We run a parcel trial to farms and islands, flying from a depot to customers' yards. We need an electric multirotor parcel delivery drone that one operator can load, launch and service.

1. Carry a 3 kg parcel of up to 300 x 180 x 150 mm, enclosed, and hold it at three times its weight.
2. Fly for 15 minutes with the parcel aboard.
3. Weigh 12 kg ready to fly, without the parcel.
4. Stay within a 1.75 m square pad with everything turning.
5. Come down under control if one motor stops.
6. Leave the parcel on the customer's ground with nobody near, and fly back. The parcel may feel 20 g at most.
7. Let one person load it with the rotors stopped, show that the load is held before take-off, and release the load by hand without power.
8. Survive a touchdown at 1 m/s, on a slippery floor or on one side first.
9. Use our stock of battery packs: 22.2 V, 16 Ah, 190 x 75 x 63 mm, 1.85 kg each. They must change without tools, and the craft must be isolated by hand.
10. Work outdoors in sun and light rain.
11. Let the depot replace a broken arm with hand tools.
12. We will take 30 a year. This is a premium working machine: safety comes before price, but the price must suit so small a number.

The maker is a small builder of unmanned aircraft. It has machining, sheet-metal and assembly benches and printing in several plastics, and suppliers for mouldings, castings, forgings, extrusions, formed sheet, coatings and circuit boards. Nobody within its reach laminates, cuts or drills carbon fibre.

---

**1. What the craft has to lift**

Two of the operator's packs weigh 3.7 kg. With aluminium and nylon for the structure, I estimate 13.8 kg ready to fly and 16.8 kg loaded, or 165 N. That is over the 12 kg asked, so I size everything for the heavier craft.

The cases that set sizes are:
- hovering at 165 N
- one motor stopped
- the parcel and its box (about 0.9 kg) at 3 g: 3.9 x 9.81 x 3 = 115 N
- a firm landing, taken as 290 N a leg, or 440 N on one skid alone. Both are estimates to be tested.

**2. Eight rotors on four arms**

- Four single rotors lose at once, because one stopped motor ends control.
- Six rotors side by side, 50 mm apart in the 1.75 m square, can be about 565 mm across and sweep 1.5 m². If one stops, the opposite one must slow almost to nothing to keep the craft level, and 1.0 m² is left.
- Four pairs of 700 mm propellers, one above and one below each arm, sweep 1.54 m² and keep all four discs working after a failure. They need only four arms.

The motors stand 600 mm from the centre. Neighbouring discs are 149 mm apart, and the whole fits a square of 1,549 mm. The upper propellers turn one way and the lower ones the other, so yaw comes from speeding one deck and slowing the other.

**3. Motors against the hover**

- Each pair lifts 41 N over 0.385 m², so the air moves at √(41 / (2 x 1.2 x 0.385)) = 6.7 m/s.
- Ideal power is 165 x 6.7 = 1,100 W. At 45% overall efficiency that is about 2,450 W.
- Each motor gives about 260 W at 2,330 rpm, or 1.07 N m. The chosen 87 mm outrunner is rated at 1.2 N m lasting and 2.3 N m peak.
- Thrust follows torque, so the peak is about 2.1 times the weight, or 350 N.
- With one motor stopped, its partner must give 41 N of its 44 N. By thrust alone that allows an immediate landing, not a flight home; the arm's twist still stands in the way.

**4. Two packs in series**

Together they hold 710 Wh. In series the hover draws 2,450 / 44.4 = 55 A. In parallel it would draw 110 A and heat the same leads four times as much. Each speed controller is limited to 25 A, so eight draw 200 A at most, which matches the main fuse. Each drive also has its own 40 A fuse, so one fault stops one motor.

**5. Arms that stay out of the blades' rhythm**

Each spar is a 40 x 0.8 mm tube of 6061-T6. Full thrust of 88 N, 454 mm from the root block, gives 88 x 454 / 947 mm³ = 42 MPa, against a fatigue strength near 95 MPa. Strength isn't the issue; twist is.

Two-blade propellers pass the arm at 73 to 78 Hz in a hover. I estimate that the arm twists at 118 Hz. A 30 mm tube has 0.41 of the stiffness and would twist at 118 x √0.41 = 76 Hz, in step with the blades.

The spar is pinned and bonded in a milled root block. Four blocks and four channel webs join two 1.5 mm plates, 47 mm apart, into a box. The wires run inside the spars. Nylon shells are only fairings. The hull stops 1.2 mm short of the arm collars, since 203 mm of nylon grows about 0.9 mm over 40 °C.

**6. Leaving the parcel**

A winch would spare the landing, but one minute more in the air costs 41 Wh, from a reserve of about 100 Wh. So the craft lands and lets a box go, which has to be fetched back later.

Parcels vary, so the latch holds the box and not the parcel. The box is 250 x 342 x 208 mm, of thin aluminium sheet. It falls 132 mm on to 10 mm foam feet, with 25 mm cushions under the parcel. If the foam crushes by 60%, or 21 mm, the mean shock is 153 / 21 = 7 g and the peak about 15 g. The standing box then has about 80 mm to the legs on each side, and the gap grows as the craft climbs.

**7. A latch that holds without its servo**

Two hooks reach under two rails on the lid. At 3 g each carries 58 N, at most 4 mm from its pivot's line, so its link feels 58 x 4 / 25 = 9 N. The servo's horn stands 6° past dead centre, with the links resting on its screw. The servo therefore carries nothing in flight, and a power cut releases nothing.

Four pointed pins find the rails' holes from 5 mm aside. A switch over each rail and one ahead of the front hook must all close before the latch counts as locked. The rear link's tail stands 8.5 mm out of the bay, for opening by hand.

**8. A bay that is also the landing gear's root**

The packs lie on each side of the latch, in a bay 236 mm wide under the hull. Each slides out forward in its own tray, behind a door with one thumb screw. The packs' plugs, drawn by hand, isolate the craft.

The legs bolt to the bay's sides. On a slippery floor, 290 N at a sideways lever of 192 mm gives 290 x 192 / 273 mm³ = 204 MPa in a 22 x 0.8 mm leg. That is too near the yield of 6061, so the legs are 7075-T6, which yields near 500 MPa; even 440 N on one leg gives 309 MPa. Two M4 rods under the bay tie left and right sockets together against the spread. The bay's front is open for the packs, so its rear wall keeps it from racking.

**Making thirty a year**

- Hull, arm shells, dome, collars, leg sockets, elbows and pack trays: PA12, printed in powder. Even 120 a year of each arm shell wouldn't repay a mould, and ribs and bosses come free.
- Bay, box and frame webs: 5052-H32 sheet, laser-cut and bent. The shapes keep to straight bends.
- Centre plates: 6061-T6, laser-cut flat. Spars, legs and skids: sawn tube.
- Root blocks, motor mounts and hooks: milled 6061-T6. Hub plates and locating pins: turned.
- Latch links: phosphor bronze, laser-cut. Box rails: sawn 6063 channel. Foam pads: cut. The distribution board comes from a board maker.
- Bought: motors, balanced propellers, controllers, packs, avionics, servo, switches, connectors and fasteners.

**Putting it together**

1. Rivet the webs to the lower plate; add the fuse and the distribution board.
2. Build and wire each arm on the bench.
3. Screw the arms between the plates; add the hull's belly.
4. Hang the bay's hood. Build the latch on its wall, rivet that to the bay's floor, then offer both up from below. One plug carries all its wires.
5. Fit the avionics, the hull's top and the dome.
6. Bond each side of the landing gear and let it cure on the bay.
7. Load the packs, check the motors' directions, then fit the propellers and the box.

**Checked against the brief**

1. Parcel: size met; the box gives 330 mm of length and an opening 216 x 166 mm above the cushions. Holding at 3 g: to be tested.
2. 15 minutes: missed with a safe reserve, by 15 - 13.9 = 1.1 minutes; the flying time itself is still to be tested. The sum gives 17 minutes to flat packs, so 15 leave only about 14%. So each flight is planned to land with the usual 20% left, after 0.8 x 17.4 = 13.9 minutes at most, and the flight controller's battery alarm is set to 30%, which comes 0.1 x 17.4 = 1.7 minutes earlier.
3. 12 kg: missed, by an estimated 1.8 kg. This is the price of a structure without carbon. The hull and arm shells weigh only about 0.8 kg together, so the whole structure must be lightened: 0.9 kg off cuts the hover to 2,450 x (15.9 / 16.8)^1.5 = 2,260 W, or 15.1 minutes with 20% left: just enough for point 2, if the estimates hold. Would the buyer accept the other 0.9 kg?
4. Pad: met, 1,549 mm.
5. One motor stopped: missed. The partner has 3 N to spare, and both forces are estimates. At twice its thrust its blades also pass at about 78 x √2 = 110 Hz, too near the arm's twist at 118 Hz. Still to be worked out are how far the motors must move toward the spar, and how far above 25 A a heat test of the motor lets all eight controllers be set. Whatever that setting, the flight controller must hold their sum to the main fuse's 200 A.
6. Delivery: release is automatic; the 20 g limit is to be tested, against an estimate of 15 g. Flying back is untested, and the rotors must stay armed there, since nobody can press the arming button.
7. Loading: met, by lifting 3.9 kg 132 mm until the hooks close themselves. Lock signal: met, as arming is refused until all three switches close. Hand release: to be tested, since the finger on the link must also turn the servo's gears backwards.
8. Landing: to be tested. On one skid I estimate 140 MPa in the bay's roof beside a screw, against a yield near 190 MPa. Four legs at 290 N mean 4 x 290 / 165 = 7 g, so box and latch must be tested at that too.
9. Packs: met. A 75 mm pack has 79 mm in its tray; thumb screw, plugs and straps open by hand.
10. Weather: sun isn't shown, since the hull's gap leaves only 0.3 mm for printing scatter, and the heat under the dome must be measured; rain to be tested. The dome has a gasket, but the bay has open vents and drains, so its servo and lock switch must be sealed types.
11. Arm: met, by eight M4 fixings and the leads' plugs. Some of its root screws are the bay's standoffs, so the hull and bay must come off first.
12. Price: not costed; quotes for thirty are needed.

Two more dangers stay open. A burst at 3,500 rpm brings blade passing to 117 Hz, on the arm's twist. The flight controller ends full thrust after 10 s, but 1,170 passes are enough for the twist to build up. It then holds the eight drives to 110 A together, twice the hover's current, which gives about 2,330 x ∛2 = 2,940 rpm and 98 Hz. With one motor stopped, its partner must pull hard until the craft is down, so the arm must twist clear of that speed and of the burst's. A stiffer spar would raise the bending too, which must stay below the 39 x √(11.1 / 16.8) = 32 turns a second of a 12 kg craft flying home without its box, so the motors must move closer to the spar's axis instead. The arms also bend at an estimated 23 to 29 Hz, which the rotors cross each time they run up. That swing must be measured on the bench, and the spar resized if 29 Hz proves too near 32.

**To do next**

The model that follows has none of these changes yet.

1. Holding up its release: arm and current limit, proved together on a bench.
2. Also holding it up: a lighter structure, until it carries the parcel for 15 minutes and lands with 20% left.
3. Also holding it up: the buyer's answer on weight.

design.py (build123d, millimetres) builds the pieces and their assembly, and ends with product, the parts list, where each made piece names the folder of its shop programs. Its other words: bodies: what moves as one, the first standing still; joins: how the copies of a body hold; joints: a tree, each at 0 in the pose drawn; after: joints that move first; holds_by: the pair that keeps a setting, or hand, or load; stops: copies that meet at the end of a range; loops: pins that close a linkage; followers: pushed along until they touch; cables: drawn only; order: each copy with the way it comes from, and how far; show: about six seconds of the product at work; set: formed after fitting; comes_out: pulls right out; carries: the load of its use; yearly: how many are made in a year; spec: the ratings, loads, sizes and flows of such a product; drives: what moves each axis; tools: tool points with their payload; balances: it walks, flies, swims or balances. Part 1 of 4:

FILE: design.py
import functools
import math

from build123d import *


# ---- Layout
SEAM_Z = 497  # parting of hull and arms, and axis of the spars
ARM_REACH = 600  # centre to each pair of rotors
ARM_ANGLES = (45, 135, 225, 315)  # the last two are the front arms
UPPER_HEADING, LOWER_HEADING = 0, 90

# ---- Hull: a star with hollow waists; heights are from the seam
FULLNESS = 2.4  # of all sections: 2 would be an ellipse
HULL_WALL = 1.2
WAIST_R = 168
WAIST_SWEEP = 0.134  # how fast the waists narrow into the arms
ROOT = 203  # centre to the collars
ROOT_PLAY = 1.2  # between a collar and the hull's ends, over its spigot: the shells scatter, and grow in the sun
HULL_TOP = [(114, 59), (130, 52), (150, 44), (175, 37.5), (203, 33.5), (260, 30)]  # radius, height of the ridge
HULL_BELLY = [(98, 42), (130, 39), (170, 31), (203, 27.5), (260, 25)]  # radius, depth
HATCH_R = 102
LIP_T, LIP_H, LIP_PLAY = 1.2, 2.5, 0.3
RIB_T = 1.6
BOSS_D, BOSS_PILOT, BOSS_POCKET, BOSS_FLOOR = 8.4, 2.3, 6.2, 4  # for the shell screws
HULL_BOSS_R, HULL_BOSS_ANGLE = 166, 22
COLLAR_L, COLLAR_PROUD, COLLAR_SPIGOT = 8, 0.6, 5
COLLAR_WINDOW = (38, 22)  # from the spar, and across
COLLAR_PIN = 194  # from the centre: places and clocks the collar on its spar
BELLY_SCREWS, BELLY_DRIVER_HOLE = ((80, 0), (-80, 0)), 7  # down through the lower plate
AERIAL_D, AERIAL_L, AERIAL_R, AERIAL_Z, AERIAL_ANGLES, AERIAL_SADDLE = 5, 50, 138, -22, (90, 180), 15  # the receiver's two aerials lie crosswise in the belly, clear of all metal

# ---- Arms and pods
ARM_WALL = 1
ARM_ROWS = [(203, 59, 33.5, 27.5), (240, 45, 30, 26.5), (300, 34.5, 28, 26), (370, 29, 27, 26), (450, 26.5, 27, 26), (515, 27, 27, 26), (548, 32, 28, 25.5), (578, 42, 30, 25)]  # from the centre, half width, height, depth
ARM_RIBS = (290, 400, 492)
ARM_HEM_L, ARM_HEM = 6.5, 1.8  # the wide, open end of each shell is thicker where it sits on the collar
ARM_BOSSES = ((250, 30), (532, 24))
ARM_RECESS_AT, ARM_RECESS, ARM_RECESS_LEAN = (229, 7), (18, 5, 1), 10  # in each flank, over the seam and behind the collar
POD_R, POD_WALL = 50, 1.2
POD_TOP, POD_BELLY = ((49.3, 18), (46.2, 34)), ((48.8, 14), (46, 28))  # radius and height, half way and at the rim
POD_MOUTH_R = 44.5

# ---- Dome and antenna
RIM_R, RIM_Z = HULL_TOP[0]
DOME_R, DOME_WALL, DOME_SEAT, DOME_EDGE, DOME_TOP, DOME_FLANK = 104, 1.3, 62.5, 65, 99, 89
DOME_CREASE = ((22, -104), (51, -55), (73, -6), (110, 0))
DOME_SCREW_R, DOME_SCREW_Z, DOME_LUG_D = 93, 65, 10
DOME_WASHER = (3.2, 7, 0.5)  # seals the screw's hole, which lies inside the gasket
GASKET_T, GASKET_FITTED, GASKET_W = 3, 2, 5.5
ANTENNA_AT, ANTENNA_LEAN, ANTENNA_L = (0, -124, 54.5), 24, 160
ANTENNA_PANEL, SMA_D, SMA_HOLE = 3.5, 6.35, 6.5  # SMA bulkhead, 1/4-36

# ---- Centre frame: two plates, four root blocks and four webs close to a box
TUBE_WALL = 0.8
SPAR_D, SPAR_FROM, SPAR_TO = 40, 96, 570  # an arm twists well above blade passing in flight, and bends below the rotors' turning speed
SPAR_BUSH_L, SPAR_BUSH_WALL, SPAR_BUSH_LIP = 5, 1, 1.5  # in each end
FRAME_H = 23.5  # from the seam to each plate
BLOCK_L, BLOCK_W, BLOCK_RING, BLOCK_CHEEK, BLOCK_CORNER, BLOCK_NOSE_D = 50, 45, 8, 2, 4.5, 43
BLOCK_SEAT, BLOCK_LEAD_IN = SPAR_D + 0.2, 0.5  # room for the bond
BLOCK_STATIONS, BLOCK_SCREW_Y, BLOCK_THREAD, BLOCK_DRILLED = (100, 128), 18.5, 8, 9.5  # its two rings, each with two M4 above and below
DOWEL_D, DOWEL_L, DOWEL_FROM = 3, 4, SPAR_D / 2 - 1
WEB_AT, WEB_L, WEB_T, WEB_FLANGE, WEB_FIXING, WEB_PITCH, WEB_HOLE = 86, 96, 1.2, 12, 7, 42, 20
PLATE_T, PLATE_REACH, PLATE_ARM, PLATE_WAIST, PLATE_HOLE_R = 1.5, 135, 25, WEB_AT + WEB_FLANGE, 46
PLATE_Z = FRAME_H + PLATE_T
PLUG_SLOT_R, PLUG_SLOT, BOARD_WINDOW = 75, (48, 26), (46, 134)  # ways to the drive plugs, and to the terminals and small plugs
M2_CLEAR, M3_CLEAR, M4_CLOSE, M4_CLEAR, M5_CLEAR, RIVET_HOLE = 2.4, 3.4, 4.3, 4.5, 5.3, 3.3
CLINCH_HOLE, M3_CLINCH_HOLE = 5.4, 4.2  # for M4 and M3 self-clinching nuts
FUSE, FUSE_STUDS, FUSE_SCREW_Y, FUSE_TONGUE = (20, 46, 20), 30, 10, 40  # main fuse in its holder, which lies fore and aft
MAIN_LEAD, LUG_L, LUG_D, LUG_BARREL = 6, 20, 7.2, 11
MAIN_BEND = 3 * MAIN_LEAD
MOTOR_SINK, HUB_SINK = 9, 6.8  # countersinks for ISO 10642 M4 and M3

# ---- Motor mount: the motor's axis is z, the spar comes from -x
DECK_Z, DECK_T, DECK_R, DECK_W, DECK_NOSE, DECK_HOLE, DECK_NOSE_R = 29, 4, 40, 45, 19, 24, 10
MOUNT_W, MOUNT_GAP, MOUNT_TAIL, MOUNT_FACE = 52, 0.5, -59, SPAR_TO - ARM_REACH
EAR_H, SADDLE_H, SADDLE_BLEND = 12, 23, 4.5  # high ears, with their screws close to the spar, don't tip and pinch its thin wall
SADDLE_STEPS = ((12, SADDLE_H), (30, 21), (39, 17), (MOUNT_W, EAR_H))  # width and height
MOUNT_SCREWS, MOUNT_SCREW_Y, MOUNT_DOWEL = (-44, -54), 23, -50  # the four clamp screws are tightened crosswise to 0.7 N m
ESC_FROM, ESC_TO, ESC_W, ESC_H, ESC_SINK, ESC_SCREW_Y = -26, 34, 30, 17, 4.5, 18.5

# ---- Motor, bought whole: z is from the face of its base
MOTOR_D, BASE_D, BASE_T = 87, 86, 2.5
MOTOR_PCD, BASE_VENT_D, BASE_WEB = 36, 7, 6.5
BASE_WINDOWS, BELL_WINDOWS, SPOKES, SPOKE_W, WINDOW_R = (28.5, 40), (19, 39), 6, 5, 3.5
STATOR_D, STATOR_BORE, STATOR_Z, STATOR_H, SLOTS = 79, 44, 8, 10, 24
STATOR_SHOULDER, BEARING_TUBE_D, TUBE_TOP, AIR_GAP = 51, 28, 23, 0.5
RING_Z, RING_TOP, BELL_UNDER, BELL_FACE, BELL_CONE_R, BELL_CONE_Z = 7, 22, 24.5, 27, 22, 30
SEAT_D, SEAT_Z, PROP_PCD, PILOT_D = 32, 37, 23, 8
SHAFT_D, SHAFT_Z, SHAFT_TOP = 10, 0.6, 53.5

# ---- Propeller, bought: carbon and epoxy, balanced
PROP_R, HUB_D, HUB_H, BLADE_LAND, CONING = 350, 34, 4.4, 0.9, 5  # CONING: how far the tips stand above the hub
BLADE_ROWS = [(8, 13, -13, 0, 3.7), (18, 13, -13, 0, 3.8), (30, 14, -17, 8, 4.3), (45, 17, -25, 17, 4.3), (70, 22, -38, 22, 4.1), (100, 23, -41, 20, 3.6), (150, 21, -37, 16, 3.1),
              (220, 17, -29, 12, 2.5), (290, 13, -21, 9.5, 1.9), (335, 10, -16, 8.5, 1.6), (PROP_R, 3, -9, 8, 1.3)]  # radius, leading edge, trailing edge, pitch angle, thickness
BLADE_STATIONS = (8, 13, 18, 26, 35, 46, 58, 72, 88, 108, 132, 160, 192, 226, 258, 286, 308, 324, 335, 342, 347, PROP_R)
CAP_D, CAP_T, CAP_CONE, CAP_H = 33, 3, (14.5, 10.5), 11

# ---- Landing gear
GEAR_D, ELBOW_D = 22, 24
TRACK, WHEELBASE, SPLAY = 690, 550, (29, 27.5)  # between the elbows; the legs' lean, seen from the front and from the side
ELBOW_LEG, ELBOW_SKID, ELBOW_SPIGOT, GLUE_PLAY = 60, 67, 30, 0.4  # GLUE_PLAY: between a tube and a sintered seat, on the diameter
LEG_L, SOCKET_DEPTH, SOCKET_FLANGE, SOCKET_WALL, SOCKET_LEDGE = 426, 50, 5, 2.8, 1.2
SOCKET_ROWS = [(0, 15, 15, 15, 15), (14, 16, 20, 20, 15.5), (32, 17, 35, 33, 16.5), (60, 19, 40, 39, 21), (95, 24, 42, 76, 43),
               (135, 36, 46, 142, 66)]  # up the leg from the mouth; from its axis outward, inward, toward the other socket, away from it
SOCKET_SCREWS = ((44, 28), (14, 65), (74, 65))  # y, and height over the bay's underside
TIE_AT, TIE_SEAT, TIE_L = (60, -4), 12, 276  # two rods under the bay join right and left sockets, and take the legs' spread
GEAR_WASHER_T, TIE_WASHER_T = 0.8, 1
TENON_AT, TENON_D, TENON_L = (5, 54), 5, 8  # between front and rear socket

# ---- Battery bay and cargo latch: z is from the bay's underside
BAY_Z, BAY_H, BAY_HALF, BAY_FRONT, BAY_REAR, BAY_T, BAY_FLANGE = 374, 78, 118, -120, 110.5, 1.5, 22
BAY_VENTS, BAY_VENT_Z = (40, 51, 62), 47
DOOR_T, DOOR_FLANGE, DOOR_PLAY, DOOR_SCREW = 0.8, 5, 0.8, (-12, 45)  # the flange lies over the roof
DOOR_TAB, DOOR_SLOT, DOOR_LIP, DOOR_SWING = (40, 4.5), (42, 2.4), 6, 20  # a tab in front of each pack stands in a slot of the floor's lip
RETAINER_D, RETAINER_H, RETAINER_HOLE, LANYARD_HOLE, DOOR_LANYARD, KEEL_LANYARD = 8, 7, 6, 2, (-16, 26), (-106, 16)  # captive door screws
KEEL_X, KEEL_EDGE, KEEL_REAR, KEEL_RIVET_X = 0, -20.5, 98, -13
KEEL_RIVETS, FLOOR_SCREW_Z, SIDE_SCREW_YS = (-108, -30, 30, 90), 13, (-109, 0)  # floor, keel and latch come out downward as one
REAR_TAB_X, REAR_TAB_W, REAR_SCREW_PITCH = 68, 50, 36  # the rear wall braces the open-fronted bay; two screws keep each of the floor's tabs from turning on it
KEEL_HANGER_Y, HANGER_STUD, DRIVER_HOLE = 56, 8, 9  # standoffs: two over the keel, and six that screw through the lower plate into the root blocks
HANGER_H = SEAM_Z - PLATE_Z - BAY_Z - BAY_H
PACK, PACK_X, PACK_Z, STRAP_Y, STRAP_W, STRAP_T = (75, 190, 63), 69.5, 6, 45, 20, 1.2
PACK_TRAY_W, PACK_WALL, PACK_FRONT_WALL, PACK_TRAY_PLAY, PACK_HANDLE = 82, 1.5, 2.5, 0.5, (5, 10)  # play at each end and under the roof
GUIDE_W, GUIDE_T, GUIDE_NOSE, GUIDE_PLAY = 23, 1.5, (8, 25), 0.4
STOP_W, STOP_H, STOP_T, STOP_FITTED = 66, 50, 5, 4  # foam behind each pack
QS8, QS8_AT, QS8_POLE, QS8_SCREW = (27, 13), (45, -109), 6.5, 20.5  # pack sockets
QS8_TAIL, QS8_GRIP, PLUG_FIT = 18, 20, 0.04
PACK_LEAD_Z = 63  # where a pack's leads leave its front; they hang in a loop under their plug
LATCH_PLUG_AT, LATCH_SOCKET, LATCH_PLUG, LATCH_SOCKET_SCREWS = (14, -68), (15, 24, 12), (13, 14, 8), (12, 20)  # under the roof, behind the door
ARMING_AT, ARMING_D, LEAD_HOLE, LEAD_HOLE_D = (-14, 14), 12, (14, 74), 16  # the button lies 40 under the lower blades
LATCH_Z, CRANK_R, PAST_CENTRE, LATCH_OPEN = 42, 10, 6, 90
HOOK_Y, HOOK_Z, HOOK_W, HOOK_HUB, HOOK_TIP, HOOK_JAW, HOOK_REACH, HOOK_SHANK = 80, 17, 19.6, 10, 5, 11, 6, (6.5, 12.5)
PIVOT_D, PIVOT_L, PIVOT_WASHER, BUSH_D, BUSH_L, LINK_PIN_D, LINK_PIN_L, LINK_T, LINK_W = 8, 20, (15, 1), 12, 16, 4, 3, 2.5, 9
LINK_X = KEEL_X + PIVOT_WASHER[1] + PIVOT_L  # the face of horn and hooks
LINK_L = math.hypot(HOOK_Y - CRANK_R * math.cos(math.radians(PAST_CENTRE)), CRANK_R * math.sin(math.radians(PAST_CENTRE)))
LINK_TAIL, TAIL_W, TAIL_SLOT = 39, 6, (22, 7)  # the rear link stands out of the bay: pressed down and in, it opens the latch without power
SERVO_L, SERVO_W, SERVO_AXIS, SERVO_HOLES, SERVO_EAR, SERVO_UP, SERVO_DOWN = 40.4, 20, 10.1, (49.5, 10), 2.5, 10, 26.7  # standard servo
HORN_HEAD_D, NOSE_PAST, NOSE_W = 5.5, 2.5, 4.5  # the horn's screw, on which the links' noses stop
SWITCH_Z, SWITCH_PITCH, SWITCH_REACH, SWITCH_TRAVEL, SWITCH_SET = 39, 9.5, 8.3, 0.7, 2  # subminiature microswitch; its plunger, pressed; how far its slots let it be set
SEAT_SWITCH_Y, SEAT_SWITCH_D, SEAT_SWITCH_H, SEAT_TRAVEL = 70, 8, 17, 1.2  # one over each rail, which presses its plunger so far
LOCATOR_AT, LOCATOR_D, LOCATOR_PIN, LOCATOR_PIN_L, LOCATOR_POINT, LOCATOR_THREAD = (89, 72), 16, 11.4, 11, (1.6, 8), 6
LOCATOR_PLAY, LOCATOR_HOLE = 0.6, 12.4  # under a pin's shoulder while the box hangs on the hooks

# ---- Box: z is from its underside
BOX_W, BOX_L, BOX_H, BOX_Z = 250, 342, 208, 142
POST_LEG, POST_T, POST_RIVET, PANEL_T, TRAY_T, TRAY_FLANGE, BOX_RIVET_Z = 17, 1, 11.5, 0.5, 0.6, 16, 9.5
BOX_DOOR_FLANGE, BOX_DOOR_PLAY, BOX_LANYARD = 10, 0.5, (90, 124)  # the lanyards end in the door's face, well inside its flanges
PAD, PAD_X, FOOT_T, CUSHION_T = (30, 240), 55, 10, 25  # foam under the box, and over it under the parcel: they take the drop
RAIL_L, RAIL_Y, RAIL_H, RAIL_LIP, RAIL_T, RAIL_MITRE = 244, 59, 16, 23, 1.2, 45  # the mitre lets the lip go between the leg sockets
RAIL_RIVETS = [(s * x, y) for s in (1, -1) for x, y in ((36, 66.5), (116, 66.5), (116, 77))]  # the last under the line on which the hook lifts, and close to the box's walls
RAIL_DROP = BAY_Z - BOX_Z - BOX_H - RAIL_H  # from the bay to the rails
LOCATOR_H = RAIL_DROP - LOCATOR_PLAY

# ---- Electronics: z is from the seam
BOARD_FLAT, BOARD_T, BOARD_POST, BOARD_HOLE_R = 66, 1.6, 10, 58
BOARD_Z = BOARD_POST - FRAME_H
XT60_AT, XT60_SIDE, XT60_POLE, XT60_W, XT60_H, XT60_L, XT60_TABS = 51, 8.5, 3.6, 15.5, 8.3, 28, (6, 6.75)
TERMINAL_AT, TERMINAL, TERMINAL_PITCH, TERMINAL_PIN, TERMINAL_HOLE, TERMINAL_TURN = (13.5, -54), (13, 9), 2.54, 1.13, 1.475, 22  # the lugs point toward each other by the last
BOARD_PLUGS = {"outputs": (0, 31), "main power": (-8, 40), "second power": (8, 40), "switches": (-15, 49), "button": (-13, 58), "servo": (15, 49), "radio": (13, 58)}
DAMPER_AT, DAMPER_D, DAMPER_H, DAMPER_WALL, DAMPER_NECK, DAMPER_FLANGE = (31, 36), 18, 12, 0.8, 7, 10  # 0.5 N/mm each: the controller swings at 23 Hz at the most, below all that the rotors stir
DECK_SHEET, GROUND_T = 1.5, 0.8
CONTROLLER, CUBE, CONTROLLER_SCREWS, SIGNAL_PORT_Y = (44.3, 94.5, 17.3), (38.4, 14), (16, 30), 37
CONTROLLER_Z = PLATE_Z + DAMPER_H + DECK_SHEET
MAST_AT, MAST_H, GROUND_D, GNSS_D, GNSS_H, GNSS_PCD = (39, 15), 50, 100, 60, 16, 40
RADIO, RECEIVER, RADIO_X = (30, 57, 13), (26, 46, 14), 60

BASE = (Align.CENTER, Align.CENTER, Align.MIN)
HANG = (Align.CENTER, Align.CENTER, Align.MAX)
SIDES = (1, -1)
CORNERS = ((1, 1), (-1, 1), (-1, -1), (1, -1))


def polar(radius, angle):
    return radius * math.cos(math.radians(angle)), radius * math.sin(math.radians(angle))


def four(x, y):
    return [(i * x, j * y) for i, j in CORNERS]


def aim(point, way):
    """A place whose z points that way."""
    return Plane(origin=point, z_dir=way).location


def smooth(rows, x):
    """The row at x, on curves through the given rows that never overshoot them."""
    rates = [[(q - p) / (b[0] - a[0]) for p, q in zip(a, b)] for a, b in zip(rows, rows[1:])]
    slopes = [rates[0], *([2 * p * q / (p + q) if p * q > 0 else 0 for p, q in zip(a, b)] for a, b in zip(rates, rates[1:])), rates[-1]]
    k = max(0, min(len(rows) - 2, sum(row[0] <= x for row in rows) - 1))
    h = rows[k + 1][0] - rows[k][0]
    t = (x - rows[k][0]) / h
    return [(1 + 2 * t) * (1 - t) ** 2 * a + t * (1 - t) ** 2 * h * p + t * t * (3 - 2 * t) * b + t * t * (t - 1) * h * q
            for a, b, p, q in zip(rows[k], rows[k + 1], slopes[k], slopes[k + 1])][1:]


def outline(points, plane=Plane.XZ):
    """A face from its corners; a corner with a third number is rounded to that radius."""
    with BuildSketch(plane) as sketch:
        with BuildLine():
            Polyline(*[p[:2] for p in points], close=True)
        make_face()
        for p in points:
            if len(p) > 2:
                fillet(sketch.vertices().sort_by_distance((*p[:2], 0))[0], p[2])
    return sketch.sketch


# ================================================================ Skin

def hull_fill(r, angle, rows, wall):
    """1 on the ridges and round the hatch, 0 at the seam; the points of the star close beyond the roots."""
    across = r * r * abs(math.cos(math.radians(2 * angle))) / (WAIST_R**2 - 2 * WAIST_SWEEP * (r * r - WAIST_R**2) - 2.5 * wall * r)
    t = min(1, (r - rows[0][0]) / (WAIST_R - 4 - rows[0][0]))
    return 1 - across**FULLNESS * t * t * (3 - 2 * t) - max(0, (r - ROOT - 12) / 40) ** FULLNESS


def hull_line(side, wall, share):
    """One line round the hull: share 0 is the flat circle in the middle, 1 the seam."""
    rows, points = HULL_TOP if side > 0 else HULL_BELLY, []
    for angle in (90 * k + a for k in range(4) for a in (0, 8, 15, 21, 26, 30, 34, 39, 45, 51, 56, 60, 64, 69, 75, 82)):
        near, far = rows[0][0], rows[-1][0]
        while far - near > 1e-6:
            half = (near + far) / 2
            near, far = (half, far) if hull_fill(half, angle, rows, wall) > 0 else (near, half)
        r = rows[0][0] + (near - rows[0][0]) * math.sin(share * math.pi / 2)
        high = 0 if share == 1 else (smooth(rows, r)[0] - 1.1 * wall) * hull_fill(r, angle, rows, wall) ** (1 / FULLNESS)
        points.append((Vector(*polar(r, angle), side * high), angle))
    return Wire([Edge.make_spline([p for p, _ in points], periodic=True, parameters=[a for _, a in points] + [360])])


@functools.cache
def hull_body(side, wall=0):
    """The hull above (1) or below (-1) the seam; with a wall, the room in it."""
    return Solid.make_loft([hull_line(side, wall, k / 12) for k in range(13)])


def hull_band(outer, inner):
    """A strip along the hull's seam, between two depths under the skin."""
    with BuildSketch() as band:
        add(Face(hull_line(-1, outer, 1)))
        add(Face(hull_line(-1, inner, 1)), mode=Mode.SUBTRACT)
        Rectangle(2 * (ROOT - COLLAR_SPIGOT - 2), 2 * (ROOT - COLLAR_SPIGOT - 2), rotation=45, mode=Mode.INTERSECT)
    return band.sketch


def arm_size(x, wall):
    half, high, deep = smooth(ARM_ROWS, x)
    slope = (smooth(ARM_ROWS, x + 1)[0] - smooth(ARM_ROWS, x - 1)[0]) / 2
    return half - wall * math.hypot(1, slope), high - wall, deep - wall


def arch(x, half, high):
    """Half of an arm's section, from seam to seam."""
    turns = [math.radians(a) for a in (0, 8, 22, 40, 60, 78, 90, 102, 120, 140, 158, 172, 180)]
    reach = [(abs(math.cos(t)) ** FULLNESS + abs(math.sin(t)) ** FULLNESS) ** (-1 / FULLNESS) for t in turns]
    points = [Vector(x, half * r * math.cos(t), round(high * r * math.sin(t), 9)) for t, r in zip(turns, reach)]
    return Edge.make_spline(points, [Vector(0, 0, high), Vector(0, 0, -high)], parameters=turns, scale=False)


def arm_section(x, wall, at=None):
    half, high, deep = arm_size(x, wall)
    return Face(Wire([arch(x if at is None else at, half, high), arch(x if at is None else at, half, -deep)]))


def arm_stations(start):
    return [start + (ARM_ROWS[-1][0] - start) * k / 22 for k in range(23)]


@functools.cache
def arm_body(side, wall=0):
    """An arm with its pod above (1) or below (-1) the seam, along x; with a wall, the room in it."""
    sections = []
    for x in arm_stations(ROOT + COLLAR_L - bool(wall)):
        half, high, deep = arm_size(x, wall)
        sections.append(Wire([arch(x, half, high if side > 0 else -deep), Edge.make_line((x, -half, 0), (x, half, 0))]))
    (mid_r, mid_z), (rim_r, rim_z) = POD_TOP if side > 0 else POD_BELLY
    wall = POD_WALL if wall else 0
    with BuildPart() as body:
        with BuildSketch(Plane.XZ):
            with Locations((ARM_REACH, 0)):
                with BuildLine():
                    ThreePointArc((ARM_REACH + POD_R - wall, 0), (ARM_REACH + mid_r - wall, side * mid_z), (ARM_REACH + rim_r - wall, side * (rim_z - wall)))
                    Polyline((ARM_REACH + rim_r - wall, side * (rim_z - wall)), (ARM_REACH, side * (rim_z - wall)), (ARM_REACH, 0), (ARM_REACH + POD_R - wall, 0))
            make_face()
        revolve(axis=Axis((ARM_REACH, 0, 0), (0, 0, 1)))
        add(Solid.make_loft(sections))
    return body.part


def arm_band(outer, inner):
    """A strip along an arm's seam, between two depths under the skin."""
    with BuildSketch() as band:
        for depth, mode in ((outer, Mode.ADD), (inner, Mode.SUBTRACT)):
            edge = [(x, arm_size(x, depth)[0]) for x in arm_stations(ROOT + COLLAR_L)]
            with BuildSketch(mode=mode):
                with BuildLine():
                    left, right = Spline(*edge), Spline(*[(x, -y) for x, y in edge])
                    Line(left @ 0, right @ 0)
                    Line(left @ 1, right @ 1)
                make_face()
                with Locations((ARM_REACH, 0)):
                    Circle(POD_R - depth - (POD_WALL - ARM_WALL))
        with Locations((ROOT + COLLAR_L, 0)):
            Rectangle(2 * COLLAR_SPIGOT + 4, 200, mode=Mode.SUBTRACT)  # clear of the collar
        with Locations((ARM_REACH + (MOUNT_TAIL + MOUNT_FACE) / 2, 0)):
            Rectangle(MOUNT_FACE - MOUNT_TAIL + 4, 200, mode=Mode.SUBTRACT)  # clear of the mount
    return band.sketch


HULL_BOSSES = [polar(HULL_BOSS_R, 90 * k + s * HULL_BOSS_ANGLE) for k in range(4) for s in SIDES]
ARM_SCREWS = [(x, s * y) for x, y in ARM_BOSSES for s in SIDES]
HANGER_X, HANGER_Y, _ = Vector(BLOCK_STATIONS[1], -BLOCK_SCREW_Y).rotate(Axis.Z, ARM_ANGLES[0])
HANGERS = four(HANGER_X, HANGER_Y) + [(s * HANGER_Y, HANGER_X) for s in SIDES] + [(KEEL_RIVET_X, s * KEEL_HANGER_Y) for s in SIDES]  # at the bay's side walls, at its rear wall, over its keel
AERIALS = [Rot(0, 0, a) * aim((AERIAL_R, 0, AERIAL_Z), (0, 1, 0)) for a in AERIAL_ANGLES]  # z points to the lead's end
ANTENNA_WAY = (0, -math.sin(math.radians(ANTENNA_LEAN)), math.cos(math.radians(ANTENNA_LEAN)))


def screw_holes(places, side):
    """Pilot holes in a top shell; through holes and pockets for the heads in a belly."""
    with BuildPart() as holes:
        with Locations(*places):
            if side > 0:
                Cylinder(BOSS_PILOT / 2, 11, align=BASE)
            else:
                Cylinder(M3_CLEAR / 2, BOSS_FLOOR, align=HANG)
                with Locations((0, 0, -BOSS_FLOOR)):
                    Cylinder(BOSS_POCKET / 2, 50, align=HANG)
    return holes.part


def hull_room(side):
    """The room in a hull shell, less its bosses and ribs."""
    with BuildPart() as ribs:
        with BuildSketch(Plane.XY.offset(-60)):
            with Locations(*HULL_BOSSES):
                Circle(BOSS_D / 2)
            for x, y in HULL_BOSSES:
                with Locations(Location((x, y), math.degrees(math.atan2(y, x)))):
                    Rectangle(60, RIB_T, align=(Align.MIN, Align.CENTER))
        extrude(amount=120)
        if side > 0:
            extrude(hull_band(0.5, HULL_WALL + LIP_T + 2 * LIP_PLAY), LIP_H + LIP_PLAY, dir=(0, 0, 1), mode=Mode.SUBTRACT)
        else:
            extrude(hull_band(0.5, HULL_WALL + LIP_PLAY + LIP_T), LIP_H, dir=(0, 0, -1))
            with BuildSketch(Plane.XY.offset(4 - HULL_BELLY[0][1] + HULL_WALL)):
                Rectangle(300, RIB_T, rotation=45)
                Rectangle(300, RIB_T, rotation=-45)
            extrude(amount=-10)
            with Locations(*[(x, y, -PLATE_Z) for x, y in BELLY_SCREWS]):
                Cylinder(BOSS_D / 2, 40, align=HANG)
            with Locations(*[Rot(0, 0, a) * Pos(AERIAL_R, s * AERIAL_SADDLE, AERIAL_Z) for a in AERIAL_ANGLES for s in SIDES]):
                Box(AERIAL_D + 4, 3, 40, align=HANG)
    return hull_body(side, HULL_WALL) - ribs.part


def make_hull_top():
    with BuildPart() as shell:
        add(hull_body(1))
        add(hull_room(1), mode=Mode.SUBTRACT)
        Box(2 * (ROOT - ROOT_PLAY), 2 * (ROOT - ROOT_PLAY), 200, rotation=(0, 0, 45), mode=Mode.INTERSECT)
        Cylinder(HATCH_R, 200, mode=Mode.SUBTRACT)
        with Locations(aim(ANTENNA_AT, ANTENNA_WAY)):
            Cylinder(6.5, ANTENNA_PANEL, align=HANG)
            Cylinder(SMA_HOLE / 2, 20, mode=Mode.SUBTRACT)
        add(screw_holes(HULL_BOSSES, 1), mode=Mode.SUBTRACT)
    return shell.part


def make_hull_belly():
    with BuildPart() as shell:
        add(hull_body(-1))
        add(hull_room(-1), mode=Mode.SUBTRACT)
        Box(2 * (ROOT - ROOT_PLAY), 2 * (ROOT - ROOT_PLAY), 200, rotation=(0, 0, 45), mode=Mode.INTERSECT)
        extrude(hull_band(HULL_WALL + LIP_PLAY, HULL_WALL + LIP_PLAY + LIP_T), LIP_H, dir=(0, 0, 1))
        with BuildSketch():  # ways for hangers, pack sockets and leads, which also drain it
            with Locations(*HANGERS):
                Circle(5)
            with Locations(LEAD_HOLE):
                Circle(LEAD_HOLE_D / 2 + 4)
            with Locations(*[(s * QS8_AT[0], QS8_AT[1]) for s in SIDES]):
                RectangleRounded(QS8[0] + 3, QS8[1] + 3, 2)
        extrude(amount=-60, mode=Mode.SUBTRACT)
        with Locations(*[(x, y, -PLATE_Z) for x, y in BELLY_SCREWS]):
            Hole(BOSS_PILOT / 2, 13)
        with Locations(*AERIALS):
            Cylinder(AERIAL_D / 2 + 0.1, AERIAL_L, mode=Mode.SUBTRACT)
        add(screw_holes(HULL_BOSSES, -1), mode=Mode.SUBTRACT)
    return shell.part


def arm_recesses(wall):
    """The two shallow recesses of an arm's top; with a wall, what backs them."""
    (x, z), (length, width, depth) = ARM_RECESS_AT, ARM_RECESS
    (half, high, _), slope = arm_size(x, 0), (arm_size(x + 1, 0)[0] - arm_size(x - 1, 0)[0]) / 2
    y = half * (1 - (z / high) ** FULLNESS) ** (1 / FULLNESS)
    with BuildPart() as recesses:
        for s in SIDES:
            with BuildSketch(Plane((x, s * y, z), (1, s * slope, 0), (-slope, s, math.tan(math.radians(ARM_RECESS_LEAN)))).offset(-depth - wall)):
                SlotOverall(length + 2 * wall, width + 2 * wall)
            extrude(amount=5)
    return recesses.part


def arm_room(side):
    """The room in an arm shell, less its hem, its bosses and the ribs that saddle the spar."""
    with BuildPart() as ribs:
        with Locations((ROOT + COLLAR_L, 0)):
            Box(2 * ARM_HEM_L, 130, 100)
        loft([arm_section(ROOT + COLLAR_L + x, ARM_HEM) for x in (-ARM_HEM_L, 0, ARM_HEM_L)], mode=Mode.SUBTRACT)
        with Locations(*ARM_SCREWS):
            Cylinder(BOSS_D / 2, 100)
        with Locations(*[(x, 0) for x in ARM_RIBS]):
            Box(2 * RIB_T, 120, 100)
        with Locations((ARM_REACH / 2, 0)):
            Cylinder((SPAR_D + GLUE_PLAY) / 2, ARM_REACH, rotation=(0, 90, 0), mode=Mode.SUBTRACT)
        if side > 0:
            add(arm_recesses(ARM_WALL))
            extrude(arm_band(0.5, ARM_WALL + LIP_T + 2 * LIP_PLAY), LIP_H + LIP_PLAY, dir=(0, 0, 1), mode=Mode.SUBTRACT)
        else:
            extrude(arm_band(0.5, ARM_WALL + LIP_PLAY + LIP_T), LIP_H, dir=(0, 0, -1))
    return arm_body(side, ARM_WALL) - ribs.part


def arm_shell(side):
    with BuildPart() as shell:
        add(arm_body(side))
        add(arm_room(side), mode=Mode.SUBTRACT)
        if side < 0:
            extrude(arm_band(ARM_WALL + LIP_PLAY, ARM_WALL + LIP_PLAY + LIP_T), LIP_H, dir=(0, 0, 1))
            with Locations(*[(ARM_REACH + x, -MOUNT_SCREW_Y) for x in MOUNT_SCREWS]):
                Cylinder(BOSS_POCKET / 2, 50, align=HANG, mode=Mode.SUBTRACT)  # ways to the motor mount's lower screws
        else:
            add(arm_recesses(0), mode=Mode.SUBTRACT)
        with Locations((ARM_REACH, 0)):
            Cylinder(POD_MOUTH_R, 100, mode=Mode.SUBTRACT)
        add(screw_holes(ARM_SCREWS, side), mode=Mode.SUBTRACT)
    with BuildPart() as diagonal:  # it stands as on the first arm, and so fits the printer's chamber
        add(shell.part, rotation=(0, 0, ARM_ANGLES[0]))
    return diagonal.part


def make_arm_top():
    return arm_shell(1)


def make_arm_belly():
    return arm_shell(-1)


def make_root_collar():
    """The bulkhead on the spar where hull and arm meet: its spigots carry the ends of all four shells."""
    start, end = ROOT, ROOT + COLLAR_L
    with BuildPart() as collar:
        loft([arm_section(start, -COLLAR_PROUD), arm_section(end, -COLLAR_PROUD)])
        extrude(arm_section(start, HULL_WALL + 0.9), COLLAR_SPIGOT, dir=(-1, 0, 0))
        loft([arm_section(x, ARM_HEM + LIP_PLAY) for x in (end, end + COLLAR_SPIGOT)])
        extrude(arm_section(start, HULL_WALL + 2.5, start + 3), 20, dir=(-1, 0, 0), mode=Mode.SUBTRACT)
        extrude(arm_section(end + COLLAR_SPIGOT, ARM_HEM + 1.5, end - 3), 20, dir=(1, 0, 0), mode=Mode.SUBTRACT)
        with Locations(aim((COLLAR_PIN, 0, 0), (0, 1, 0))):
            Cylinder(DOWEL_D / 2 + 2, FRAME_H, align=BASE)
        with Locations(Plane((end + COLLAR_SPIGOT, 0, 0), (0, 0, 1), (1, 0, 0))):
            Cylinder(SPAR_D / 2 + 2, end + COLLAR_SPIGOT - COLLAR_PIN + 4.5, align=HANG)
            Hole((SPAR_D + GLUE_PLAY) / 2)
            with Locations(*[(0, s * COLLAR_WINDOW[0]) for s in SIDES]):
                Hole(COLLAR_WINDOW[1] / 2)
        with Locations(aim((COLLAR_PIN, FRAME_H, 0), (0, 1, 0))):
            Hole(DOWEL_D / 2, FRAME_H)
    return collar.part


DOME_SCREWS = [polar(DOME_SCREW_R, a) for a in ARM_ANGLES]


def make_dome_rim():
    """Stiffens the hatch and carries the dome's gasket and inserts."""
    ledge, inner = DOME_SEAT - GASKET_FITTED, DOME_R - GASKET_W - 1
    with BuildPart() as rim:
        revolve(outline([(RIM_R, RIM_Z), (RIM_R, RIM_Z + 1.5), (DOME_R + 1.5, DOME_EDGE), (DOME_R + 0.4, DOME_EDGE), (DOME_R + 0.4, ledge), (inner, ledge),
                         (inner, RIM_Z - 4), (HATCH_R - 1, RIM_Z - 4), (HATCH_R - 0.2, RIM_Z - 3), (HATCH_R - 0.2, RIM_Z)]), Axis.Z)
        with BuildSketch(Plane.XY.offset(ledge)):
            with PolarLocations(DOME_SCREW_R + 3, 4, 45):
                Rectangle(6, DOME_LUG_D + 2)
        extrude(amount=RIM_Z - 4 - ledge)
        with Locations(*[(x, y, DOME_SEAT) for x, y in DOME_SCREWS]):
            Cylinder(DOME_LUG_D / 2, 9, align=HANG)
            Hole(2)
    return rim.part


def dome_cap(top, edge, radius):
    """A spherical cap on a low drum."""
    ball = (radius**2 + (top - edge) ** 2) / (2 * (top - edge))
    with BuildPart() as cap:
        with BuildSketch(Plane.XZ):
            with BuildLine():
                RadiusArc((0, top), (radius, edge), ball)
                Polyline((radius, edge), (radius, RIM_Z), (0, RIM_Z), (0, top))
            make_face()
        revolve(axis=Axis.Z)
    return cap.part


def dome_flanks(wall):
    """What the two shallow flanks take from the dome; with a wall, from the room in it."""
    a, b, c, d = [(x - 1.2 * wall, y + wall * (y > -50)) for x, y in DOME_CREASE]
    with BuildPart() as flanks:
        with BuildSketch(Plane.XY.offset(DOME_SEAT + 0.5)) as plan:
            with BuildLine():
                ThreePointArc(a, b, c)
                Polyline(c, d, (d[0], a[1]), a)
            make_face()
            fillet(plan.vertices().sort_by_distance((*c, 0))[0], 6 + wall)
            mirror(about=Plane.YZ)
        extrude(amount=50)
        add(dome_cap(DOME_FLANK - wall, DOME_EDGE - 1 - wall, DOME_R + 0.5), mode=Mode.SUBTRACT)
    return flanks.part


def make_dome():
    with BuildPart() as room:
        add(dome_cap(DOME_TOP - DOME_WALL, DOME_EDGE - 1.2 * DOME_WALL, DOME_R))
        add(dome_flanks(DOME_WALL), mode=Mode.SUBTRACT)
        Cylinder(DOME_R - GASKET_W, 300, mode=Mode.INTERSECT)
        with Locations(*DOME_SCREWS):
            Cylinder(DOME_LUG_D / 2 + 1, 300, mode=Mode.SUBTRACT)
    with BuildPart() as dome:
        add(dome_cap(DOME_TOP, DOME_EDGE, DOME_R))
        add(dome_flanks(0), mode=Mode.SUBTRACT)
        add(room.part, mode=Mode.SUBTRACT)
        split(bisect_by=Plane.XY.offset(DOME_SEAT))
        with Locations(*[(x, y, DOME_SCREW_Z + 20) for x, y in DOME_SCREWS]):
            CounterBoreHole(M3_CLEAR / 2, DOME_WASHER[1] / 2 + 0.3, 20)
    return dome.part


def make_dome_gasket():
    with BuildPart() as gasket:  # drawn free; the dome squeezes it by a third
        Cylinder(DOME_R, GASKET_T, align=BASE)
        Hole(DOME_R - GASKET_W)
    return gasket.part


# ================================================================ Propellers

def blade_edges(r):
    """Leading and trailing edge at radius r of an anticlockwise blade along x, and its thickness."""
    lead, trail, angle, thick = smooth(BLADE_ROWS, r)
    rise, lift = math.tan(math.radians(angle)), CONING * (r / PROP_R) ** 2
    return Vector(r, lead, lift + lead * rise), Vector(r, trail, lift + trail * rise), thick


def blade_section(r):
    """An aerofoil with a nearly flat underside; both edges end in a small land."""
    lead, trail, thick = blade_edges(r)
    chord, form = (0, 0.04, 0.14, 0.32, 0.55, 0.8, 1), (0, 0.42, 0.8, 1, 0.84, 0.43, 0)
    upper = 0.5 + 0.35 * min(1, (r - BLADE_ROWS[0][0]) / 50)
    faces = [[lead + (trail - lead) * c + Vector(0, 0, s * BLADE_LAND / 2 + share * (thick - BLADE_LAND) * f) for c, f in zip(chord, form)] for s, share in ((1, upper), (-1, upper - 1))]
    back, face = (Edge.make_spline(points, parameters=[c**0.7 for c in chord]) for points in faces)
    return Wire([back, Edge.make_line(faces[0][-1], faces[1][-1]), face, Edge.make_line(faces[1][0], faces[0][0])])


PROP_SCREWS = [polar(PROP_PCD / 2, a) for a in ARM_ANGLES]


@functools.cache
def make_upper_propeller():
    """Turns anticlockwise, seen from above."""
    with BuildPart() as propeller:
        Cylinder(HUB_D / 2, HUB_H)
        with Locations(Rot(0, 0, 0), Rot(0, 0, 180)):
            add(Solid.make_loft([blade_section(r) for r in BLADE_STATIONS]))
        Hole(PILOT_D / 2 + 0.1)
        with Locations(*PROP_SCREWS):
            Hole(M3_CLEAR / 2)
    return propeller.part


def make_lower_propeller():
    """Turns clockwise, seen from above."""
    with BuildPart() as propeller:
        add(mirror(make_upper_propeller(), Plane.XZ, mode=Mode.PRIVATE))
    return propeller.part


# ================================================================ Landing gear

def leg_way(i, j):
    """Up the leg that stands at corner i, j."""
    return Vector(-i * math.tan(math.radians(SPLAY[0])), -j * math.tan(math.radians(SPLAY[1])), 1).normalized()


def elbow_at(i, j):
    return Vector(i * TRACK / 2, j * WHEELBASE / 2, ELBOW_D / 2 + 0.2)


def tube(d, length):
    with BuildPart() as piece:
        Cylinder(d / 2, length, align=BASE)
        Hole(d / 2 - TUBE_WALL)
    return piece.part


def make_leg():
    return tube(GEAR_D, LEG_L)


def make_skid():
    return tube(GEAR_D, WHEELBASE - 2 * ELBOW_SKID)


def make_elbow():
    """The skid leaves along x, the leg in the plane of x and y; both are bonded on spigots."""
    leg, spigot = polar(1, leg_way(1, -1).get_angle(Vector(0, 1, 0))), (GEAR_D - 2 * TUBE_WALL - GLUE_PLAY) / 2
    branches = (((1, 0, 0), ELBOW_SKID, 0), ((*leg, 0), ELBOW_LEG, 0.1))
    with BuildPart() as elbow:
        Sphere(ELBOW_D / 2 + 0.2, rotation=(0, 0, 210))
        for way, length, slimmer in branches:
            with Locations(aim((0, 0, 0), way)):
                Cylinder(ELBOW_D / 2 - slimmer, length, align=BASE)
                with Locations((0, 0, length)):
                    Cylinder(spigot, ELBOW_SPIGOT - 1, align=BASE)
                with Locations((0, 0, length + ELBOW_SPIGOT - 1)):
                    Cone(spigot, spigot - 0.8, 1, align=BASE)
        for way, length, slimmer in branches:
            with Locations(aim(Vector(way) * 8, way)):
                Cylinder(8 - 3 * slimmer, length + ELBOW_SPIGOT, align=BASE, mode=Mode.SUBTRACT)
                with Locations((0, 0, 12)):
                    Cylinder(9.7, length - 24, align=BASE, mode=Mode.SUBTRACT)
    return elbow.part


SOCKET_MOUTH = elbow_at(1, 1) + leg_way(1, 1) * (ELBOW_LEG + LEG_L - SOCKET_DEPTH) - Vector(BAY_HALF, 0, BAY_Z)


def socket_flare(wall=0):
    """Ellipses across the leg, which swell from the mouth into the bay's side; with a wall, the room in them."""
    way, sections = leg_way(1, 1), []
    mouth = Plane(SOCKET_MOUTH, Vector(1, 0, 0) - way * way.X, way)
    for along, outward, inward, toward, away in SOCKET_ROWS:
        centre, radii = ((outward - inward) / 2, (away - toward) / 2), ((outward + inward) / 2 - wall, (toward + away) / 2 - 1.2 * wall)
        points = [mouth.from_local_coords((*[c + r * u for c, r, u in zip(centre, radii, polar(1, 180 + 22.5 * k))], along)) for k in range(16)]
        sections.append(Wire([Edge.make_spline(points, periodic=True, parameters=list(range(17)))]))
    return Solid.make_loft(sections)


@functools.cache
def leg_socket():
    """Its back lies on the bay's side, x = 0, and its ledge under that wall; z is from the bay's underside."""
    way, top = leg_way(1, 1), BAY_H - 2
    seats, tie = [aim((SOCKET_FLANGE, y, z), (1, 0, 0)) for y, z in SOCKET_SCREWS], aim((TIE_SEAT, *TIE_AT), (1, 0, 0))
    with BuildPart() as room:
        add(socket_flare(SOCKET_WALL))
        with Locations((2, SOCKET_SCREWS[1][0] + 4, top - 4)):
            Box(60, 120, top - 4, align=(Align.MIN, Align.MIN, Align.MAX), mode=Mode.INTERSECT)
        with Locations(aim(SOCKET_MOUTH, way)):
            Cylinder(GEAR_D / 2 + 3, SOCKET_DEPTH + 3, align=BASE, mode=Mode.SUBTRACT)
        with Locations(*seats):
            Cylinder(7, 80, mode=Mode.SUBTRACT)
        with Locations(tie):
            Cylinder(9, 80, mode=Mode.SUBTRACT)
    with BuildPart() as socket:
        add(socket_flare())
        with Locations((-SOCKET_LEDGE, GLUE_PLAY / 2, top)):
            Box(80, 130, 130, align=(Align.MIN, Align.MIN, Align.MAX), mode=Mode.INTERSECT)
        Box(10, 300, 100, align=(Align.MAX, Align.CENTER, Align.MIN), mode=Mode.SUBTRACT)
        add(room.part, mode=Mode.SUBTRACT)
        with Locations(aim(SOCKET_MOUTH, -way)):
            CounterBoreHole(4, (GEAR_D + GLUE_PLAY) / 2, SOCKET_DEPTH, SOCKET_DEPTH + 5)
            Cone(GEAR_D / 2, GEAR_D / 2 + 0.8, 0.8, align=HANG, mode=Mode.SUBTRACT)
        for places, d in ((seats, 10), ([tie], 13)):
            with Locations(*places):
                Cylinder(M4_CLEAR / 2, 40, mode=Mode.SUBTRACT)
                Cylinder(d / 2, 40, align=BASE, mode=Mode.SUBTRACT)
        with Locations(aim((0, 45, 55), (1, 0, 0)), aim((0, 55, 14), (1, 0, 0))):
            Cylinder(4, 6, mode=Mode.SUBTRACT)  # ways out for the powder
    return socket.part


def make_right_leg_socket():
    with BuildPart() as socket:
        add(leg_socket())
        with Locations(aim((TENON_AT[0], 1, TENON_AT[1]), (0, -1, 0))):
            Cylinder(TENON_D / 2, TENON_L, align=BASE)
        chamfer(socket.edges().sort_by(Axis.Y)[0], 0.6)
    return socket.part


def make_left_leg_socket():
    with BuildPart() as socket:
        add(mirror(leg_socket(), Plane.XZ, mode=Mode.PRIVATE))
        with Locations(aim((TENON_AT[0], 0, TENON_AT[1]), (0, 1, 0))):
            Hole((TENON_D + GLUE_PLAY) / 2, TENON_L)
    return socket.part


# ================================================================ Centre frame

def make_spar():
    with BuildPart() as spar:
        add(tube(SPAR_D, SPAR_TO - SPAR_FROM))
        with Locations(*[(0, 0, z) for z in SPAR_HOLES]):
            Cylinder(DOWEL_D / 2 + 0.05, SPAR_D + 2, rotation=(0, 90, 0), mode=Mode.SUBTRACT)
        with Locations((0, 0, COLLAR_PIN - SPAR_FROM)):
            Cylinder(DOWEL_D / 2 + 0.05, SPAR_D + 2, rotation=(90, 0, 0), mode=Mode.SUBTRACT)  # where the spar isn't stressed by the thrust
    return spar.part


def make_spar_bush():
    """Keeps the wires off the edge of a spar's end, which is z = 0."""
    outside = SPAR_D / 2 - TUBE_WALL - GLUE_PLAY / 2
    bore, lip = outside - SPAR_BUSH_WALL, SPAR_D / 2 - 0.2
    with BuildPart() as bush:
        revolve(outline([(bore, -SPAR_BUSH_LIP, 1), (lip, -SPAR_BUSH_LIP, 0.8), (lip, 0), (outside, 0), (outside, SPAR_BUSH_L, 0.3), (bore, SPAR_BUSH_L, 0.3)]), Axis.Z)
    return bush.part


def make_root_block():
    """Two rings, joined by cheeks, and a thin nose; the spar comes from +x. The rings take its moment as a couple, so nothing hangs on friction; it is pinned and bonded, which neither dents nor frets its wall."""
    (inner, outer), end = BLOCK_STATIONS, SPAR_FROM + BLOCK_L
    mouths = [aim((x, i * BLOCK_SCREW_Y, j * FRAME_H), (0, 0, j)) for x in BLOCK_STATIONS for i, j in CORNERS]
    with BuildPart() as block:
        with Locations(((inner + outer) / 2, 0)):
            Box(outer - inner + BLOCK_RING, BLOCK_W, 2 * FRAME_H)
        with Locations(Plane((end, 0, 0), (0, 0, 1), (1, 0, 0))):
            Cylinder(BLOCK_NOSE_D / 2, BLOCK_L, align=HANG)
            CounterSinkHole(BLOCK_SEAT / 2, BLOCK_SEAT / 2 + BLOCK_LEAD_IN, BLOCK_L, 90)
        extrude(block_window(), FRAME_H, both=True, mode=Mode.SUBTRACT)
        with Locations(*mouths):
            Hole(2, BLOCK_THREAD)  # M4
            Hole(1.65, BLOCK_DRILLED)
        with Locations((inner, 0, FRAME_H)):
            Hole(DOWEL_D / 2, FRAME_H)
    return block.part


def block_window():
    with BuildSketch() as window:
        with Locations((sum(BLOCK_STATIONS) / 2, 0)):
            RectangleRounded(BLOCK_STATIONS[1] - BLOCK_STATIONS[0] - BLOCK_RING, BLOCK_W - 2 * BLOCK_CHEEK, BLOCK_CORNER)
    return window.sketch


WEB_FIXINGS = [(WEB_AT + WEB_FIXING, k * WEB_PITCH) for k in (-1, 0, 1)]


def make_frame_web():
    """A channel from root block to root block: it carries the shear of roll and pitch round the middle. Riveted to the lower plate; the upper one screws into its clinch nuts."""
    with BuildPart() as web:
        extrude(fold([(PLATE_WAIST, FRAME_H), (WEB_AT, FRAME_H), (WEB_AT, -FRAME_H), (PLATE_WAIST, -FRAME_H)], WEB_T, Plane.XZ), WEB_L / 2, both=True)
        add(pierce([aim((WEB_AT, 0, 0), (-1, 0, 0))], WEB_HOLE, WEB_T), mode=Mode.SUBTRACT)
        for s, d in ((1, M3_CLINCH_HOLE), (-1, RIVET_HOLE)):
            add(pierce([aim((x, y, s * FRAME_H), (0, 0, s)) for x, y in WEB_FIXINGS], d, WEB_T), mode=Mode.SUBTRACT)
    return web.part


def spots(turns, points):
    """The points, turned about z by each angle."""
    return [tuple(Vector(p).rotate(Axis.Z, a))[:2] for a in turns for p in points]


SPAR_HOLES = (BLOCK_STATIONS[0] - SPAR_FROM, ARM_REACH + MOUNT_DOWEL - SPAR_FROM)
WEB_ANGLES = (0, 90, 180, 270)  # the last is the front
WEB_SCREWS = spots(WEB_ANGLES, WEB_FIXINGS)
BLOCK_SCREWS = spots(ARM_ANGLES, [(x, s * BLOCK_SCREW_Y) for x in BLOCK_STATIONS for s in SIDES])
LOWER_BLOCK_SCREWS = [p for p in BLOCK_SCREWS if min(math.dist(p, q) for q in HANGERS) > 1]
BOARD_HOLES = [polar(BOARD_HOLE_R, 90 * k) for k in range(4)]
FUSE_Y = QS8_AT[1] - FUSE_STUDS / 2  # its rear stud lies between the pack sockets
FUSE_SCREWS = [(0, FUSE_Y + s * FUSE_SCREW_Y) for s in SIDES]

def centre_plate(web_hole):
    """The cross that both plates share, with the holes for blocks and webs."""
    knee = PLATE_WAIST * math.sqrt(2) - PLATE_ARM
    with BuildSketch() as plate:
        add(outline([(*p, 4) for p in spots(ARM_ANGLES, [(knee, -PLATE_ARM), (PLATE_REACH, -PLATE_ARM), (PLATE_REACH, PLATE_ARM), (knee, PLATE_ARM)])], Plane.XY))
        with PolarLocations(PLUG_SLOT_R, 4, 45):
            SlotOverall(*PLUG_SLOT, rotation=90, mode=Mode.SUBTRACT)
        for places, d in ((BLOCK_SCREWS, M4_CLOSE), (WEB_SCREWS, web_hole)):
            with Locations(*places):
                Circle(d / 2, mode=Mode.SUBTRACT)
    return plate.sketch


def make_lower_plate():
    with BuildPart() as plate:
        extrude(centre_plate(RIVET_HOLE), PLATE_T, dir=(0, 0, 1))
        with BuildSketch():  # the tongue for the fuse
            with Locations((0, FUSE_SCREWS[1][1] - 6)):
                RectangleRounded(FUSE[0], FUSE_TONGUE + 5, 4, align=(Align.CENTER, Align.MIN))
        extrude(amount=PLATE_T)
        Hole(PLATE_HOLE_R)
        with Locations(*BOARD_HOLES, *FUSE_SCREWS, *BELLY_SCREWS):
            Hole(M3_CLEAR / 2)
        with Locations(*HANGERS[6:]):
            Hole(M4_CLEAR / 2)
        with Locations(LEAD_HOLE):
            Hole(LEAD_HOLE_D / 2)
    return plate.part


def make_upper_plate():
    with BuildPart() as plate:
        extrude(centre_plate(M3_CLEAR), PLATE_T, dir=(0, 0, 1))
        with BuildSketch():
            RectangleRounded(56, 56, 10)
            RectangleRounded(*BOARD_WINDOW, 8)
            for places, d in ((BELLY_SCREWS, BELLY_DRIVER_HOLE), (four(*DAMPER_AT), DAMPER_NECK), (four(*MAST_AT), M3_CLEAR)):
                with Locations(*places):
                    Circle(d / 2)
        extrude(amount=PLATE_T, mode=Mode.SUBTRACT)
    return plate.part


def make_controller_tray():
    """Its ears rest on the dampers; its waist swings clear of the mast's posts."""
    with BuildPart() as tray:
        with BuildSketch():
            RectangleRounded(CONTROLLER[0] + 4, CONTROLLER[1], 3)
            with Locations(*[(0, s * DAMPER_AT[1]) for s in SIDES]):
                SlotCenterToCenter(2 * DAMPER_AT[0], DAMPER_FLANGE + 4)
            RectangleRounded(30, 44, 6, mode=Mode.SUBTRACT)
            for places, d in ((four(*DAMPER_AT), DAMPER_NECK), (four(*CONTROLLER_SCREWS), M3_CLEAR)):
                with Locations(*places):
                    Circle(d / 2, mode=Mode.SUBTRACT)
        extrude(amount=DECK_SHEET)
    return tray.part


GNSS_SCREWS = [polar(GNSS_PCD / 2, a) for a in (90, 210, 330)]


def make_ground_plate():
    with BuildPart() as plate:
        Cylinder(GROUND_D / 2, GROUND_T, align=BASE)
        with Locations(*four(*MAST_AT), *GNSS_SCREWS):
            Hole(M3_CLEAR / 2)
    return plate.part


BOARD_CORNERS = [polar(BOARD_FLAT / math.cos(math.pi / 8), 22.5 + 45 * k) for k in range(8)]


XT60_PINS, XT60_SLOTS = [(0, s * XT60_POLE) for s in SIDES], [(XT60_TABS[0], s * XT60_TABS[1]) for s in SIDES]
TERMINAL_PINS = [(i * TERMINAL_PITCH, j * TERMINAL_PITCH) for i in range(-2, 3) for j in range(-2, 3)]


def make_distribution_board():
    with BuildPart() as board:
        extrude(outline(BOARD_CORNERS, Plane.XY), BOARD_T)
        with BuildSketch():
            with Locations(*BOARD_HOLES):
                Circle(1.6)
            with Locations(*[Rot(0, 0, a) * Pos(XT60_AT, s * XT60_SIDE) for a in ARM_ANGLES for s in SIDES]):
                with Locations(*XT60_PINS):
                    Circle(1.35)
                with Locations(*XT60_SLOTS):
                    SlotOverall(1.7, 0.6)
            with Locations(*[(s * TERMINAL_AT[0], TERMINAL_AT[1]) for s in SIDES]):
                with Locations(*TERMINAL_PINS):
                    Circle(TERMINAL_HOLE / 2)
        extrude(amount=BOARD_T, mode=Mode.SUBTRACT)
    return board.part


# ================================================================ Motors

TOOTH_W, YOKE_R, TIP_R, COIL_W, COIL_END = 3.2, 27.5, 38, 6.6, 3.5
MOTOR_SCREWS = [polar(MOTOR_PCD / 2, a) for a in ARM_ANGLES]
BASE_VENTS = [polar(MOTOR_PCD / 2, a + 30 * s) for a in ARM_ANGLES for s in SIDES]


def deck_plan():
    with BuildSketch() as deck:
        Circle(DECK_R)
        with Locations((DECK_NOSE, 0)):
            Rectangle(100, DECK_W, align=(Align.MAX, Align.CENTER), mode=Mode.INTERSECT)
        fillet(deck.vertices().group_by(Axis.X)[-1], DECK_NOSE_R)
    return deck.sketch


def saddle_plan(width):
    """One step of the saddle, blended into the back of the deck; the ears run out into its sides."""
    with BuildSketch() as saddle:
        add(deck_plan())
        with Locations((MOUNT_TAIL, 0)):
            Rectangle(MOUNT_FACE - MOUNT_TAIL, width, align=(Align.MIN, Align.CENTER))
        if width > DECK_W:
            add(outline([(-DECK_R, width / 2), (MOUNT_FACE, DECK_W / 2), (MOUNT_FACE, width / 2)], Plane.XY), mode=Mode.SUBTRACT)
            mirror(about=Plane.XZ, mode=Mode.INTERSECT)
        else:
            fillet([v for v in saddle.vertices() if abs(abs(v.Y) - width / 2) < 0.01 and MOUNT_TAIL + 1 < v.X < 0], SADDLE_BLEND)
        fillet(saddle.vertices().group_by(Axis.X)[0], 1.5)
    return saddle.sketch


def make_motor_mount():
    """Half of the twin bracket: a saddle for the spar and a deck for one motor and its controller"""
    with BuildPart() as mount:
        extrude(deck_plan(), DECK_Z)
        for width, height in SADDLE_STEPS:
            extrude(saddle_plan(width), height)
        with Locations((MOUNT_FACE, 0, 0)):
            Box(100, 100, DECK_Z - DECK_T, align=(Align.MIN, Align.CENTER, Align.MIN), mode=Mode.SUBTRACT)
        split(bisect_by=Plane.XY.offset(MOUNT_GAP))
        Cylinder(SPAR_D / 2, -4 * MOUNT_TAIL, rotation=(0, 90, 0), mode=Mode.SUBTRACT)
        with Locations((0, 0, DECK_Z)):
            Hole(DECK_HOLE / 2)
            with Locations((0, ESC_SCREW_Y), (0, -ESC_SCREW_Y), (MOUNT_DOWEL, 0), *[(x, -MOUNT_SCREW_Y) for x in MOUNT_SCREWS]):
                Hole(1.5)  # M3, and the dowel's seat
            with Locations(*[(x, MOUNT_SCREW_Y) for x in MOUNT_SCREWS]):
                Hole(M3_CLEAR / 2)
        with Locations(*[aim((x, y, DECK_Z - DECK_T), (0, 0, -1)) for x, y in MOTOR_SCREWS]):
            CounterSinkHole(M4_CLEAR / 2, MOTOR_SINK / 2, DECK_T, 90)
    return mount.part


def windows(inner, outer):
    """The openings between the spokes; one is centred on y."""
    with BuildSketch() as sketch:
        Circle(outer)
        Circle(inner, mode=Mode.SUBTRACT)
        with PolarLocations(outer / 2, SPOKES):
            Rectangle(outer + 2, SPOKE_W, mode=Mode.SUBTRACT)
        fillet(sketch.vertices(), WINDOW_R)
    return sketch.sketch


def make_motor_stator():
    bore, top = SHAFT_D / 2 + 0.05, STATOR_Z + STATOR_H
    with BuildPart() as stator:
        revolve(outline([(bore, 0), (BASE_D / 2, 0), (BASE_D / 2, BASE_T), (STATOR_SHOULDER / 2, BASE_T), (STATOR_SHOULDER / 2, top), (STATOR_BORE / 2, top), (STATOR_BORE / 2, BASE_WEB),
                         (BEARING_TUBE_D / 2, BASE_WEB), (BEARING_TUBE_D / 2, TUBE_TOP), (bore, TUBE_TOP)]), Axis.Z)
        extrude(windows(*BASE_WINDOWS), BASE_T, mode=Mode.SUBTRACT)
        with BuildSketch(Plane.XY.offset(STATOR_Z)):
            Circle(STATOR_D / 2)
            Circle(TIP_R, mode=Mode.SUBTRACT)
            with PolarLocations(TIP_R, SLOTS, 180 / SLOTS):
                Rectangle(6, 2, mode=Mode.SUBTRACT)
            with PolarLocations((YOKE_R + TIP_R) / 2, SLOTS):
                Rectangle(TIP_R - YOKE_R + 1, TOOTH_W)
            Circle(YOKE_R)
            Circle(STATOR_BORE / 2 + 1, mode=Mode.SUBTRACT)
        extrude(amount=STATOR_H)
        with Locations(*BASE_VENTS):
            Hole(BASE_VENT_D / 2)
        with Locations(*MOTOR_SCREWS):
            Hole(2)  # M4
    return stator.part
